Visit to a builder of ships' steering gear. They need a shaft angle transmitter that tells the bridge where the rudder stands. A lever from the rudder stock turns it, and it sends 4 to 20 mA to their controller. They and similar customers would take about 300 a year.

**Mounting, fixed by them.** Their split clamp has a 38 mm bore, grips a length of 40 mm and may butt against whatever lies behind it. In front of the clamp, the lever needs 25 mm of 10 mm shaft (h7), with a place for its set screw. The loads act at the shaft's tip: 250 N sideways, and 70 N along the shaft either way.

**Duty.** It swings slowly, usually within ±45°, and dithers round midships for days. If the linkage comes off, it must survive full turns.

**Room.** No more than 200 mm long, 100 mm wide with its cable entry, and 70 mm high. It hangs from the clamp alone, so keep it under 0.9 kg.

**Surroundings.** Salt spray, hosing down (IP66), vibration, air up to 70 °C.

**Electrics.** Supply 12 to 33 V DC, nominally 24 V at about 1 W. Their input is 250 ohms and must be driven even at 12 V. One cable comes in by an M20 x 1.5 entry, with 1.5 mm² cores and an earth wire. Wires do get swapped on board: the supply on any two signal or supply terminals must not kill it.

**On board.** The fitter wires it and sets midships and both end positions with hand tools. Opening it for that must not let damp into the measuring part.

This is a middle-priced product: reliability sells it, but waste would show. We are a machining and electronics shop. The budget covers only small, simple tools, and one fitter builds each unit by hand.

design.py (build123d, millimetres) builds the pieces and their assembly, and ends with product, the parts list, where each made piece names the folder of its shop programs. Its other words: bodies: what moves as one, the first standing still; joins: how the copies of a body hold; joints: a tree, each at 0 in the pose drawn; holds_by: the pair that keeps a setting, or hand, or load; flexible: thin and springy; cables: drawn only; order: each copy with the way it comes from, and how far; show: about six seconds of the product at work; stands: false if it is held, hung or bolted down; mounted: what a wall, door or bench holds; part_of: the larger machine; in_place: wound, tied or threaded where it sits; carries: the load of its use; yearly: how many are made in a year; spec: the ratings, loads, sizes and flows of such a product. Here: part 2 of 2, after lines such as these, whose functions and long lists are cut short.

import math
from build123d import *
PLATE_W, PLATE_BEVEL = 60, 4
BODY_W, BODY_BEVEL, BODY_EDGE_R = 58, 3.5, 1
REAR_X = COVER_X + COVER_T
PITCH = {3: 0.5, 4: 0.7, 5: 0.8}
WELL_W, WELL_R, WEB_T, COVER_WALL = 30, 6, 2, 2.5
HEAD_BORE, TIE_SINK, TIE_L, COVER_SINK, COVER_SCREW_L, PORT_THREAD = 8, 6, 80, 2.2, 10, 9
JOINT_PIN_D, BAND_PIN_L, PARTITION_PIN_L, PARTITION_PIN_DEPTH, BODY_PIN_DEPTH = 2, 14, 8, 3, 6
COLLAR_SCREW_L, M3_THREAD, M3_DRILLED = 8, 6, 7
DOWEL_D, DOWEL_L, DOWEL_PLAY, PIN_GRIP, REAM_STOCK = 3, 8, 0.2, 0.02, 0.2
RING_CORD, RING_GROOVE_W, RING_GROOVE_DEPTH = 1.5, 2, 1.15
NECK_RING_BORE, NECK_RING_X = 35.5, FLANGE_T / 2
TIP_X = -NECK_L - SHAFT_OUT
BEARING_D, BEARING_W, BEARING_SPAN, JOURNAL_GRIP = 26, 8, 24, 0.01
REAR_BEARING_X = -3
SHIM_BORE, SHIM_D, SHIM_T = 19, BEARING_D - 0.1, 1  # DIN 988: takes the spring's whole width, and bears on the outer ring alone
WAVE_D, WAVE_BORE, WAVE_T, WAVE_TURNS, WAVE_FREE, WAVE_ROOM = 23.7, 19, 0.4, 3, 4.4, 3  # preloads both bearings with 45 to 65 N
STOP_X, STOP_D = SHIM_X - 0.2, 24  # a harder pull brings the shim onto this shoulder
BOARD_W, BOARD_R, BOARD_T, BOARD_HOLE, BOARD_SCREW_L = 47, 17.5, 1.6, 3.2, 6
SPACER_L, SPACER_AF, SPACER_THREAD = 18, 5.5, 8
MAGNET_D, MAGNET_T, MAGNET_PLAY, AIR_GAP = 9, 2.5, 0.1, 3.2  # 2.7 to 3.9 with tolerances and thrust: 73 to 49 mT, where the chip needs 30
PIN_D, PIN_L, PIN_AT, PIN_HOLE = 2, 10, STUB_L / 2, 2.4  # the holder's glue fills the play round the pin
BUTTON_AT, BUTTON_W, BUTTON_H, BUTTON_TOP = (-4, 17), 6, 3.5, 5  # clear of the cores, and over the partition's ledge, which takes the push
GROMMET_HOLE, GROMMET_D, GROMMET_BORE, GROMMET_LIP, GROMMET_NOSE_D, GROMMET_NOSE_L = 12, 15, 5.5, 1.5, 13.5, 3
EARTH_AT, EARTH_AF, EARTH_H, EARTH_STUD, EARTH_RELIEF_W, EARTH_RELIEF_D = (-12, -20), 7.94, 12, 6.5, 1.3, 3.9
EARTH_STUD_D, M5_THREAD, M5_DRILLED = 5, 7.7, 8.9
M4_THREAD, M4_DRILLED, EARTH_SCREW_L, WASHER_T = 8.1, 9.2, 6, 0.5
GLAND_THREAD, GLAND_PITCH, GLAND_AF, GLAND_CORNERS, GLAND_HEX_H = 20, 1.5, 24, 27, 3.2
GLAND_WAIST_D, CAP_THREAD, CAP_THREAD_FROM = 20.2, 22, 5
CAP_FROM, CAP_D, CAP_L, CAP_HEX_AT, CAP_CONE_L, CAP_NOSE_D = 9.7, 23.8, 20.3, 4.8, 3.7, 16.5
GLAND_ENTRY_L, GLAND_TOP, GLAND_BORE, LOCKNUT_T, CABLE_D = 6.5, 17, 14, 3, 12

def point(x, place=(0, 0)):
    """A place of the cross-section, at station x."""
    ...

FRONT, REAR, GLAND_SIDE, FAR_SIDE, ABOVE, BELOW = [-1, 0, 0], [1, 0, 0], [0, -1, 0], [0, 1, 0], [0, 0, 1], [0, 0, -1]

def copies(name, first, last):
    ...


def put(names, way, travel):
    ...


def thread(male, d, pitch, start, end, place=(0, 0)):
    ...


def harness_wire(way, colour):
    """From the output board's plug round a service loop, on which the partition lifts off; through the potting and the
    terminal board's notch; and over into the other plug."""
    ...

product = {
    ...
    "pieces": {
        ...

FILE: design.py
        "Earth post": {"folder": "earth_post", "material": "brass C360", "finish": "nickel",
                       "threads": [thread(True, EARTH_STUD_D, PITCH[EARTH_STUD_D], -EARTH_RELIEF_W, -EARTH_STUD)]},
        "Sensor board": {"folder": "sensor_board", "material": "FR4", "finish": "green plastic"},
        "Output board": {"folder": "output_board", "material": "FR4", "finish": "green plastic"},
        "Terminal board": {"folder": "terminal_board", "material": "FR4", "finish": "green plastic"},
        # Tie and cover screws lie outside the gaskets, on anodised faces only; they go in with jointing paste on shank and head
        "Tie screw": {"bought": f"ISO4762 M4x{TIE_L}", "material": "stainless steel 316", "finish": "stainless steel"},
        "Cover screw": {"bought": f"ISO7380 M4x{COVER_SCREW_L} with nylon locking patch DIN 267-28", "material": "stainless steel 316", "finish": "stainless steel"},
        "Collar screw": {"bought": f"ISO4762 M3x{COLLAR_SCREW_L}", "material": "stainless steel 316", "finish": "stainless steel"},
        "Board screw": {"bought": f"ISO7045 M3x{BOARD_SCREW_L}", "material": "stainless steel 316", "finish": "stainless steel"},
        "Earth screw": {"bought": f"ISO7045 M4x{EARTH_SCREW_L}", "material": "stainless steel 316", "finish": "stainless steel"},
        "Earth washer": {"bought": "serrated lock washer DIN 6798 A 4.3", "material": "stainless steel 316", "finish": "stainless steel"},
        "Band pin": {"bought": f"slotted spring pin ISO 13337 {JOINT_PIN_D} x {BAND_PIN_L}", "material": "stainless spring steel 301", "finish": "stainless steel"},
        "Partition pin": {"bought": f"slotted spring pin ISO 13337 {JOINT_PIN_D} x {PARTITION_PIN_L}", "material": "stainless spring steel 301", "finish": "stainless steel"},
        "Dowel": {"bought": f"ISO2338 {DOWEL_D}x{DOWEL_L}"},
        "Cross pin": {"bought": f"ISO2338 {PIN_D}x{PIN_L}", "material": "stainless steel 303", "finish": "stainless steel"},
        "Neck O-ring": {"bought": f"ORING {NECK_RING_BORE}x{RING_CORD}", "material": "rubber NBR"},
        "Gland O-ring": {"bought": f"ORING {GLAND_THREAD}x{RING_CORD}", "material": "rubber NBR"},
        "Bearing inner ring": {"bought": "ball bearing 6000-2RS C3, sealed and greased", "material": "bearing steel 100Cr6", "finish": "steel", "grams": 5},
        "Bearing outer ring": {"bought": "ball bearing 6000-2RS C3, sealed and greased", "material": "bearing steel 100Cr6", "finish": "steel", "grams": 14},
        "Thrust shim": {"bought": f"shim ring DIN 988 {SHIM_BORE} x {BEARING_D} x {SHIM_T}", "material": "steel DC01", "finish": "steel"},
        "Wave spring": {"bought": f"crest-to-crest wave spring for a {STOP_D} mm bore, {WAVE_FREE} free, 60 N at {WAVE_ROOM}",
                        "material": "stainless spring steel 301", "finish": "stainless steel", "flexible": True},
        "Shaft circlip": {"bought": "circlip DIN 471 10 x 1", "material": "spring steel", "finish": "blackened steel", "flexible": True},
        "Bore circlip": {"bought": "circlip DIN 472 26 x 1.2", "material": "spring steel", "finish": "blackened steel", "flexible": True},
        "Shaft seal": {"bought": "radial shaft seal DIN 3760 AS 10 x 22 x 7, stainless garter", "material": "rubber NBR", "finish": "black rubber", "grams": 4},
        "Magnet": {"bought": f"diametrically magnetised disc magnet {MAGNET_D} x {MAGNET_T}, sintered NdFeB N35H, nickel plated",
                   "material": "NdFeB", "finish": "nickel", "grams": 1.2},
        "Board spacer": {"bought": f"hexagon standoff M3 x {SPACER_L}, male and female", "material": "brass C360", "finish": "brass",
                         "threads": [thread(True, 3, PITCH[3], 0, -SPACER_THREAD), thread(False, 3, PITCH[3], SPACER_L, SPACER_L - SPACER_THREAD)]},
        "Sensor chip": {"bought": "MT6816CT magnetic angle sensor chip, 14 bit, 5 V 15 mA", "finish": "black plastic", "grams": 0.1},
        "Stacking header": {"bought": "board stacking pin header, 6 ways, 2.54 pitch", "finish": "black plastic", "grams": 0.6},
        "Stacking socket": {"bought": "pin socket, 6 ways, 2.54 pitch", "finish": "black plastic", "grams": 0.5},
        "Harness socket": {"bought": "JST B4B-PH-K socket, 2 A", "finish": "white plastic", "grams": 0.2},
        "Harness plug": {"bought": "JST PHR-4 plug with crimp contacts, 2 A", "finish": "white plastic", "grams": 0.2},
        "Terminal block": {"bought": "screw terminal block MKDS 1,5/4, 4 ways for 1.5 mm2", "finish": "green plastic", "grams": 6},
        "Teach button": {"bought": f"tactile switch {BUTTON_W} x {BUTTON_W}, {BUTTON_TOP} high, surface mounted", "finish": "black plastic", "grams": 0.3},
        "Grommet": {"bought": f"slit push-in rubber grommet for a {GROMMET_HOLE} mm hole in a {WEB_T} mm wall", "material": "rubber NBR", "finish": "black rubber"},
        "Potting": {"bought": "neutral-cure silicone adhesive sealant for electronics, non-slumping", "material": "silicone", "finish": "grey rubber"},
        "Gland body": {"bought": "cable gland M20 x 1.5, body", "material": "brass C360", "finish": "nickel",
                       "threads": [thread(True, GLAND_THREAD, GLAND_PITCH, 0, -GLAND_ENTRY_L), thread(True, CAP_THREAD, GLAND_PITCH, CAP_THREAD_FROM, GLAND_TOP)]},
        "Gland cap": {"bought": "cable gland M20 x 1.5, cap nut", "material": "brass C360", "finish": "nickel",
                      "threads": [thread(False, CAP_THREAD, GLAND_PITCH, 0, GLAND_TOP - CAP_THREAD_FROM)]},
        "Gland locknut": {"bought": "cable gland M20 x 1.5, locknut", "material": "brass C360", "finish": "nickel",
                          "threads": [thread(False, GLAND_THREAD, GLAND_PITCH, 0, LOCKNUT_T)]},
        "Gland clamping ring": {"bought": "cable gland M20 x 1.5, clamping ring", "material": "PA6", "finish": "grey plastic"},
        "Gland seal": {"bought": "cable gland M20 x 1.5, sealing ring", "material": "rubber NBR", "finish": "black rubber"},
        "Gland plug": {"bought": "blanking pin 12 mm for a cable gland", "material": "PA6", "finish": "black plastic"},
        "Label": {"bought": "self-adhesive polyester label 36 x 20", "material": "PET", "finish": "grey plastic"},  # rating and wiring
    },
    "bodies": {
        "housing": ["Flange-1"],
        "shaft": ["Shaft-1", *copies("Bearing inner ring", 1, 2), "Shaft circlip-1", "Magnet holder-1", "Cross pin-1", "Magnet-1"],
    },
    "joins": [
        *[[ring, "Shaft-1", "press"] for ring in copies("Bearing inner ring", 1, 2)],
        ["Shaft circlip-1", "Shaft-1", "snap"], ["Bore circlip-1", "Neck-1", "snap"],
        ["Shaft seal-1", "Neck-1", "press"], ["Dowel-1", "Flange-1", "press"],
        ["Magnet holder-1", "Shaft-1", "glue"], ["Cross pin-1", "Shaft-1", "press"], ["Magnet-1", "Magnet holder-1", "glue"],
        ["Sensor chip-1", "Sensor board-1", "solder"], ["Stacking header-1", "Sensor board-1", "solder"],
        ["Stacking socket-1", "Output board-1", "solder"], ["Harness socket-1", "Output board-1", "solder"],
        ["Teach button-1", "Terminal board-1", "solder"],
        ["Terminal block-1", "Terminal board-1", "solder"], ["Harness socket-2", "Terminal board-1", "solder"],
        ["Harness plug-1", "Harness socket-1", "press"], ["Harness plug-2", "Harness socket-2", "press"],  # friction lock, pulled by hand
        ["Grommet-1", "Partition-1", "snap"], ["Potting-1", "Partition-1", "glue"],
        *[[pin, section, "press"] for pin in copies("Band pin", 1, 2) for section in ("Flange-1", "Front band-1", "Main body-1")],
        *[[pin, section, "press"] for pin in copies("Partition pin", 1, 2) for section in ("Partition-1", "Main body-1")],
        *[[pin, section, "press"] for pin in copies("Partition pin", 3, 4) for section in ("Partition-1", "Terminal body-1")],
        ["Gland plug-1", "Gland seal-1", "press"],  # gripped while the cap is tight, and taken out for the ship's cable
        *[[screw, "Terminal body-1", "glue"] for screw in copies("Tie screw", 1, 4)],
        *[[screw, "Flange-1", "glue"] for screw in copies("Collar screw", 1, 4) + copies("Board spacer", 1, 4)],
        *[[upper, lower, "glue"] for upper, lower in zip(copies("Board spacer", 5, 8) + copies("Board screw", 1, 4), copies("Board spacer", 1, 8))],
        *[[screw, "Partition-1", "glue"] for screw in [*copies("Board screw", 5, 6), "Earth post-1"]],
        ["Label-1", "Main body-1", "glue"], ["Label-2", "End cover-1", "glue"],
    ],
    # The rudder's lever turns the shaft, without end; a transmitter has no motor or brake.
    "joints": [{"name": "input", "type": "hinge", "on": "housing", "moves": "shaft", "at": point(REAR_BEARING_X), "axis": REAR, "holds_by": "load"}],
    # Rails: the ship's 12 to 33 V (49 mA at most) at terminals 1 and 2, past a 3 kW surge diode, through a 140 mA fuse, a 400 V reverse diode
    # and a second surge stage; 5 V, 22 mA from the output board's regulator. The loop drives 250 ohms at 12 V and 800 ohms at 24 V.
    # Terminal 3 has a blocking diode and terminal 4 a fuse, so that any two terminals bear the supply either way round.
    # Earth: from the post on the partition by the spring pins to the bodies, band and flange, and by bare threads to the neck and the gland.
    # The cover lies over extra-low voltage only, and is anodised all over.
    # Angle sensor: 5 V over the stacking header; SPI to the processor beside it; I2C back over the header to the converter and current driver.
    # Harness, 0.22 mm2: red supply, black return, blue 4 to 20 mA to terminal 3 (4 is its return), yellow from the teach button.
    # The teach button is a service control: like the terminals, it is reached with the end cover off.
    # There is no stop circuit, and the ship's cable is not fitted: a blanking pin closes the gland.
    "cables": [harness_wire(way, colour) for way, colour in enumerate(("red", "black", "blue", "yellow"))],
    "order": [
        {"put": ["Flange-1"]},
        put(["Dowel-1", *copies("Band pin", 1, 2)], REAR, 15),
        {"group": "neck", "steps": [{"put": ["Neck-1"]}, put("Neck O-ring-1", FRONT, 55)]},
        put("@neck", REAR, 60),
        put(copies("Collar screw", 1, 4), REAR, 15),
        put("Wave spring-1", REAR, 50),
        put("Thrust shim-1", REAR, 50),
        {"group": "shaft", "steps": [
            {"put": ["Shaft-1"]},
            put(["Bearing inner ring-1", "Bearing outer ring-1"], FRONT, 50),
            put("Spacer sleeve-1", REAR, 50),
            put(["Bearing inner ring-2", "Bearing outer ring-2"], REAR, 35),
            put("Shaft circlip-1", REAR, 25),
            put("Magnet holder-1", REAR, 15),
            put("Cross pin-1", ABOVE, 15),
            put("Magnet-1", REAR, 10)]},
        put("@shaft", REAR, 90),
        put("Bore circlip-1", REAR, 30),
        put("Shaft seal-1", FRONT, 40),  # back first, over a sleeve that covers the flat; lips and open side packed with waterproof grease
        put(copies("Board spacer", 1, 4), REAR, 25),
        {"group": "sensor", "steps": [{"put": ["Sensor board-1"]}, put("Sensor chip-1", FRONT, 10), put("Stacking header-1", REAR, 10)]},
        put("@sensor", REAR, 20),
        put(copies("Board spacer", 5, 8), REAR, 30),
        {"group": "output", "steps": [{"put": ["Output board-1"]}, put("Stacking socket-1", FRONT, 10), put("Harness socket-1", REAR, 10)]},
        put("@output", REAR, 20),
        put(copies("Board screw", 1, 4), REAR, 15),
        put("Harness plug-1", REAR, 15),
        {"group": "band", "steps": [{"put": ["Front band-1"]}, put("Gasket-1", FRONT, 10), put("Gasket-2", REAR, 10)]},
        put("@band", REAR, 60),
        put("Main body-1", REAR, 60),
        {"group": "terminals", "steps": [{"put": ["Terminal board-1"]}, put(["Terminal block-1", "Harness socket-2", "Teach button-1"], REAR, 10)]},
        {"group": "partition", "steps": [
            {"put": ["Partition-1"]},
            put(copies("Partition pin", 1, 2), FRONT, 10),
            put(copies("Partition pin", 3, 4), REAR, 10),
            put("Gasket-3", FRONT, 10),
            put("Gasket-4", REAR, 10),
            put("Earth post-1", REAR, 15),
            put("Earth washer-1", REAR, 10),
            put("Earth screw-1", REAR, 15)]},
        put("@partition", REAR, 20),  # the harness's free plug passes through the bare hole
        put("Grommet-1", REAR, 20),
        {"put": ["Potting-1"], "in_place": "poured"},
        put("@terminals", REAR, 30),
        put(copies("Board screw", 5, 6), REAR, 25),
        put("Harness plug-2", REAR, 20),
        {"group": "entry", "steps": [
            {"put": ["Terminal body-1"]},
            {"group": "gland", "steps": [{"put": ["Gland body-1"]}, put("Gland O-ring-1", FAR_SIDE, 15)]},
            put("@gland", GLAND_SIDE, 15),
            {"put": ["Gland locknut-1"], "path": [[0, 20, 0], [35, 0, 0]]},
            put("Gland clamping ring-1", GLAND_SIDE, 15),
            put("Gland seal-1", GLAND_SIDE, 15),
            put("Gland plug-1", GLAND_SIDE, 15),
            put("Gland cap-1", GLAND_SIDE, 25)]},
        put("@entry", REAR, 35),
        put(copies("Tie screw", 1, 4), FRONT, 95),
        {"group": "cover", "steps": [{"put": ["End cover-1"]}, put(["Gasket-5", "Label-2"], FRONT, 10)]},
        put("@cover", REAR, 15),
        put(copies("Cover screw", 1, 4), REAR, 20),
        put("Label-1", BELOW, 10),
    ],
    "show": [{"move": {"input": 45}, "seconds": 1}, {"move": {"input": -45}, "seconds": 1.5},
             {"move": {"input": 0}, "seconds": 1}, {"move": {"input": 360}, "seconds": 2.5, "steady": True}],
    "stands": False,
    "mounted": ["Neck-1"],
    "part_of": "ship's steering gear",
    "carries": [{"on": ["Shaft-1"], "newtons": 250}],
    "spec": {
        "size": [REAR_X - TIP_X, (PLATE_W + BODY_W) / 2 + CAP_FROM + CAP_L, PLATE_W],
        "grams": 730,
        "volts": 24, "watts": 1, "ip": 66,
        "mates": [["Terminal body-1", "M20x1.5"]],
        "loads": [{"on": "Shaft-1", "newtons": 250, "way": BELOW, "at": point(TIP_X)},
                  {"on": "Shaft-1", "newtons": 70, "way": FRONT, "at": point(TIP_X)},
                  {"on": "Shaft-1", "newtons": 70, "way": REAR, "at": point(TIP_X)}],
    },
}
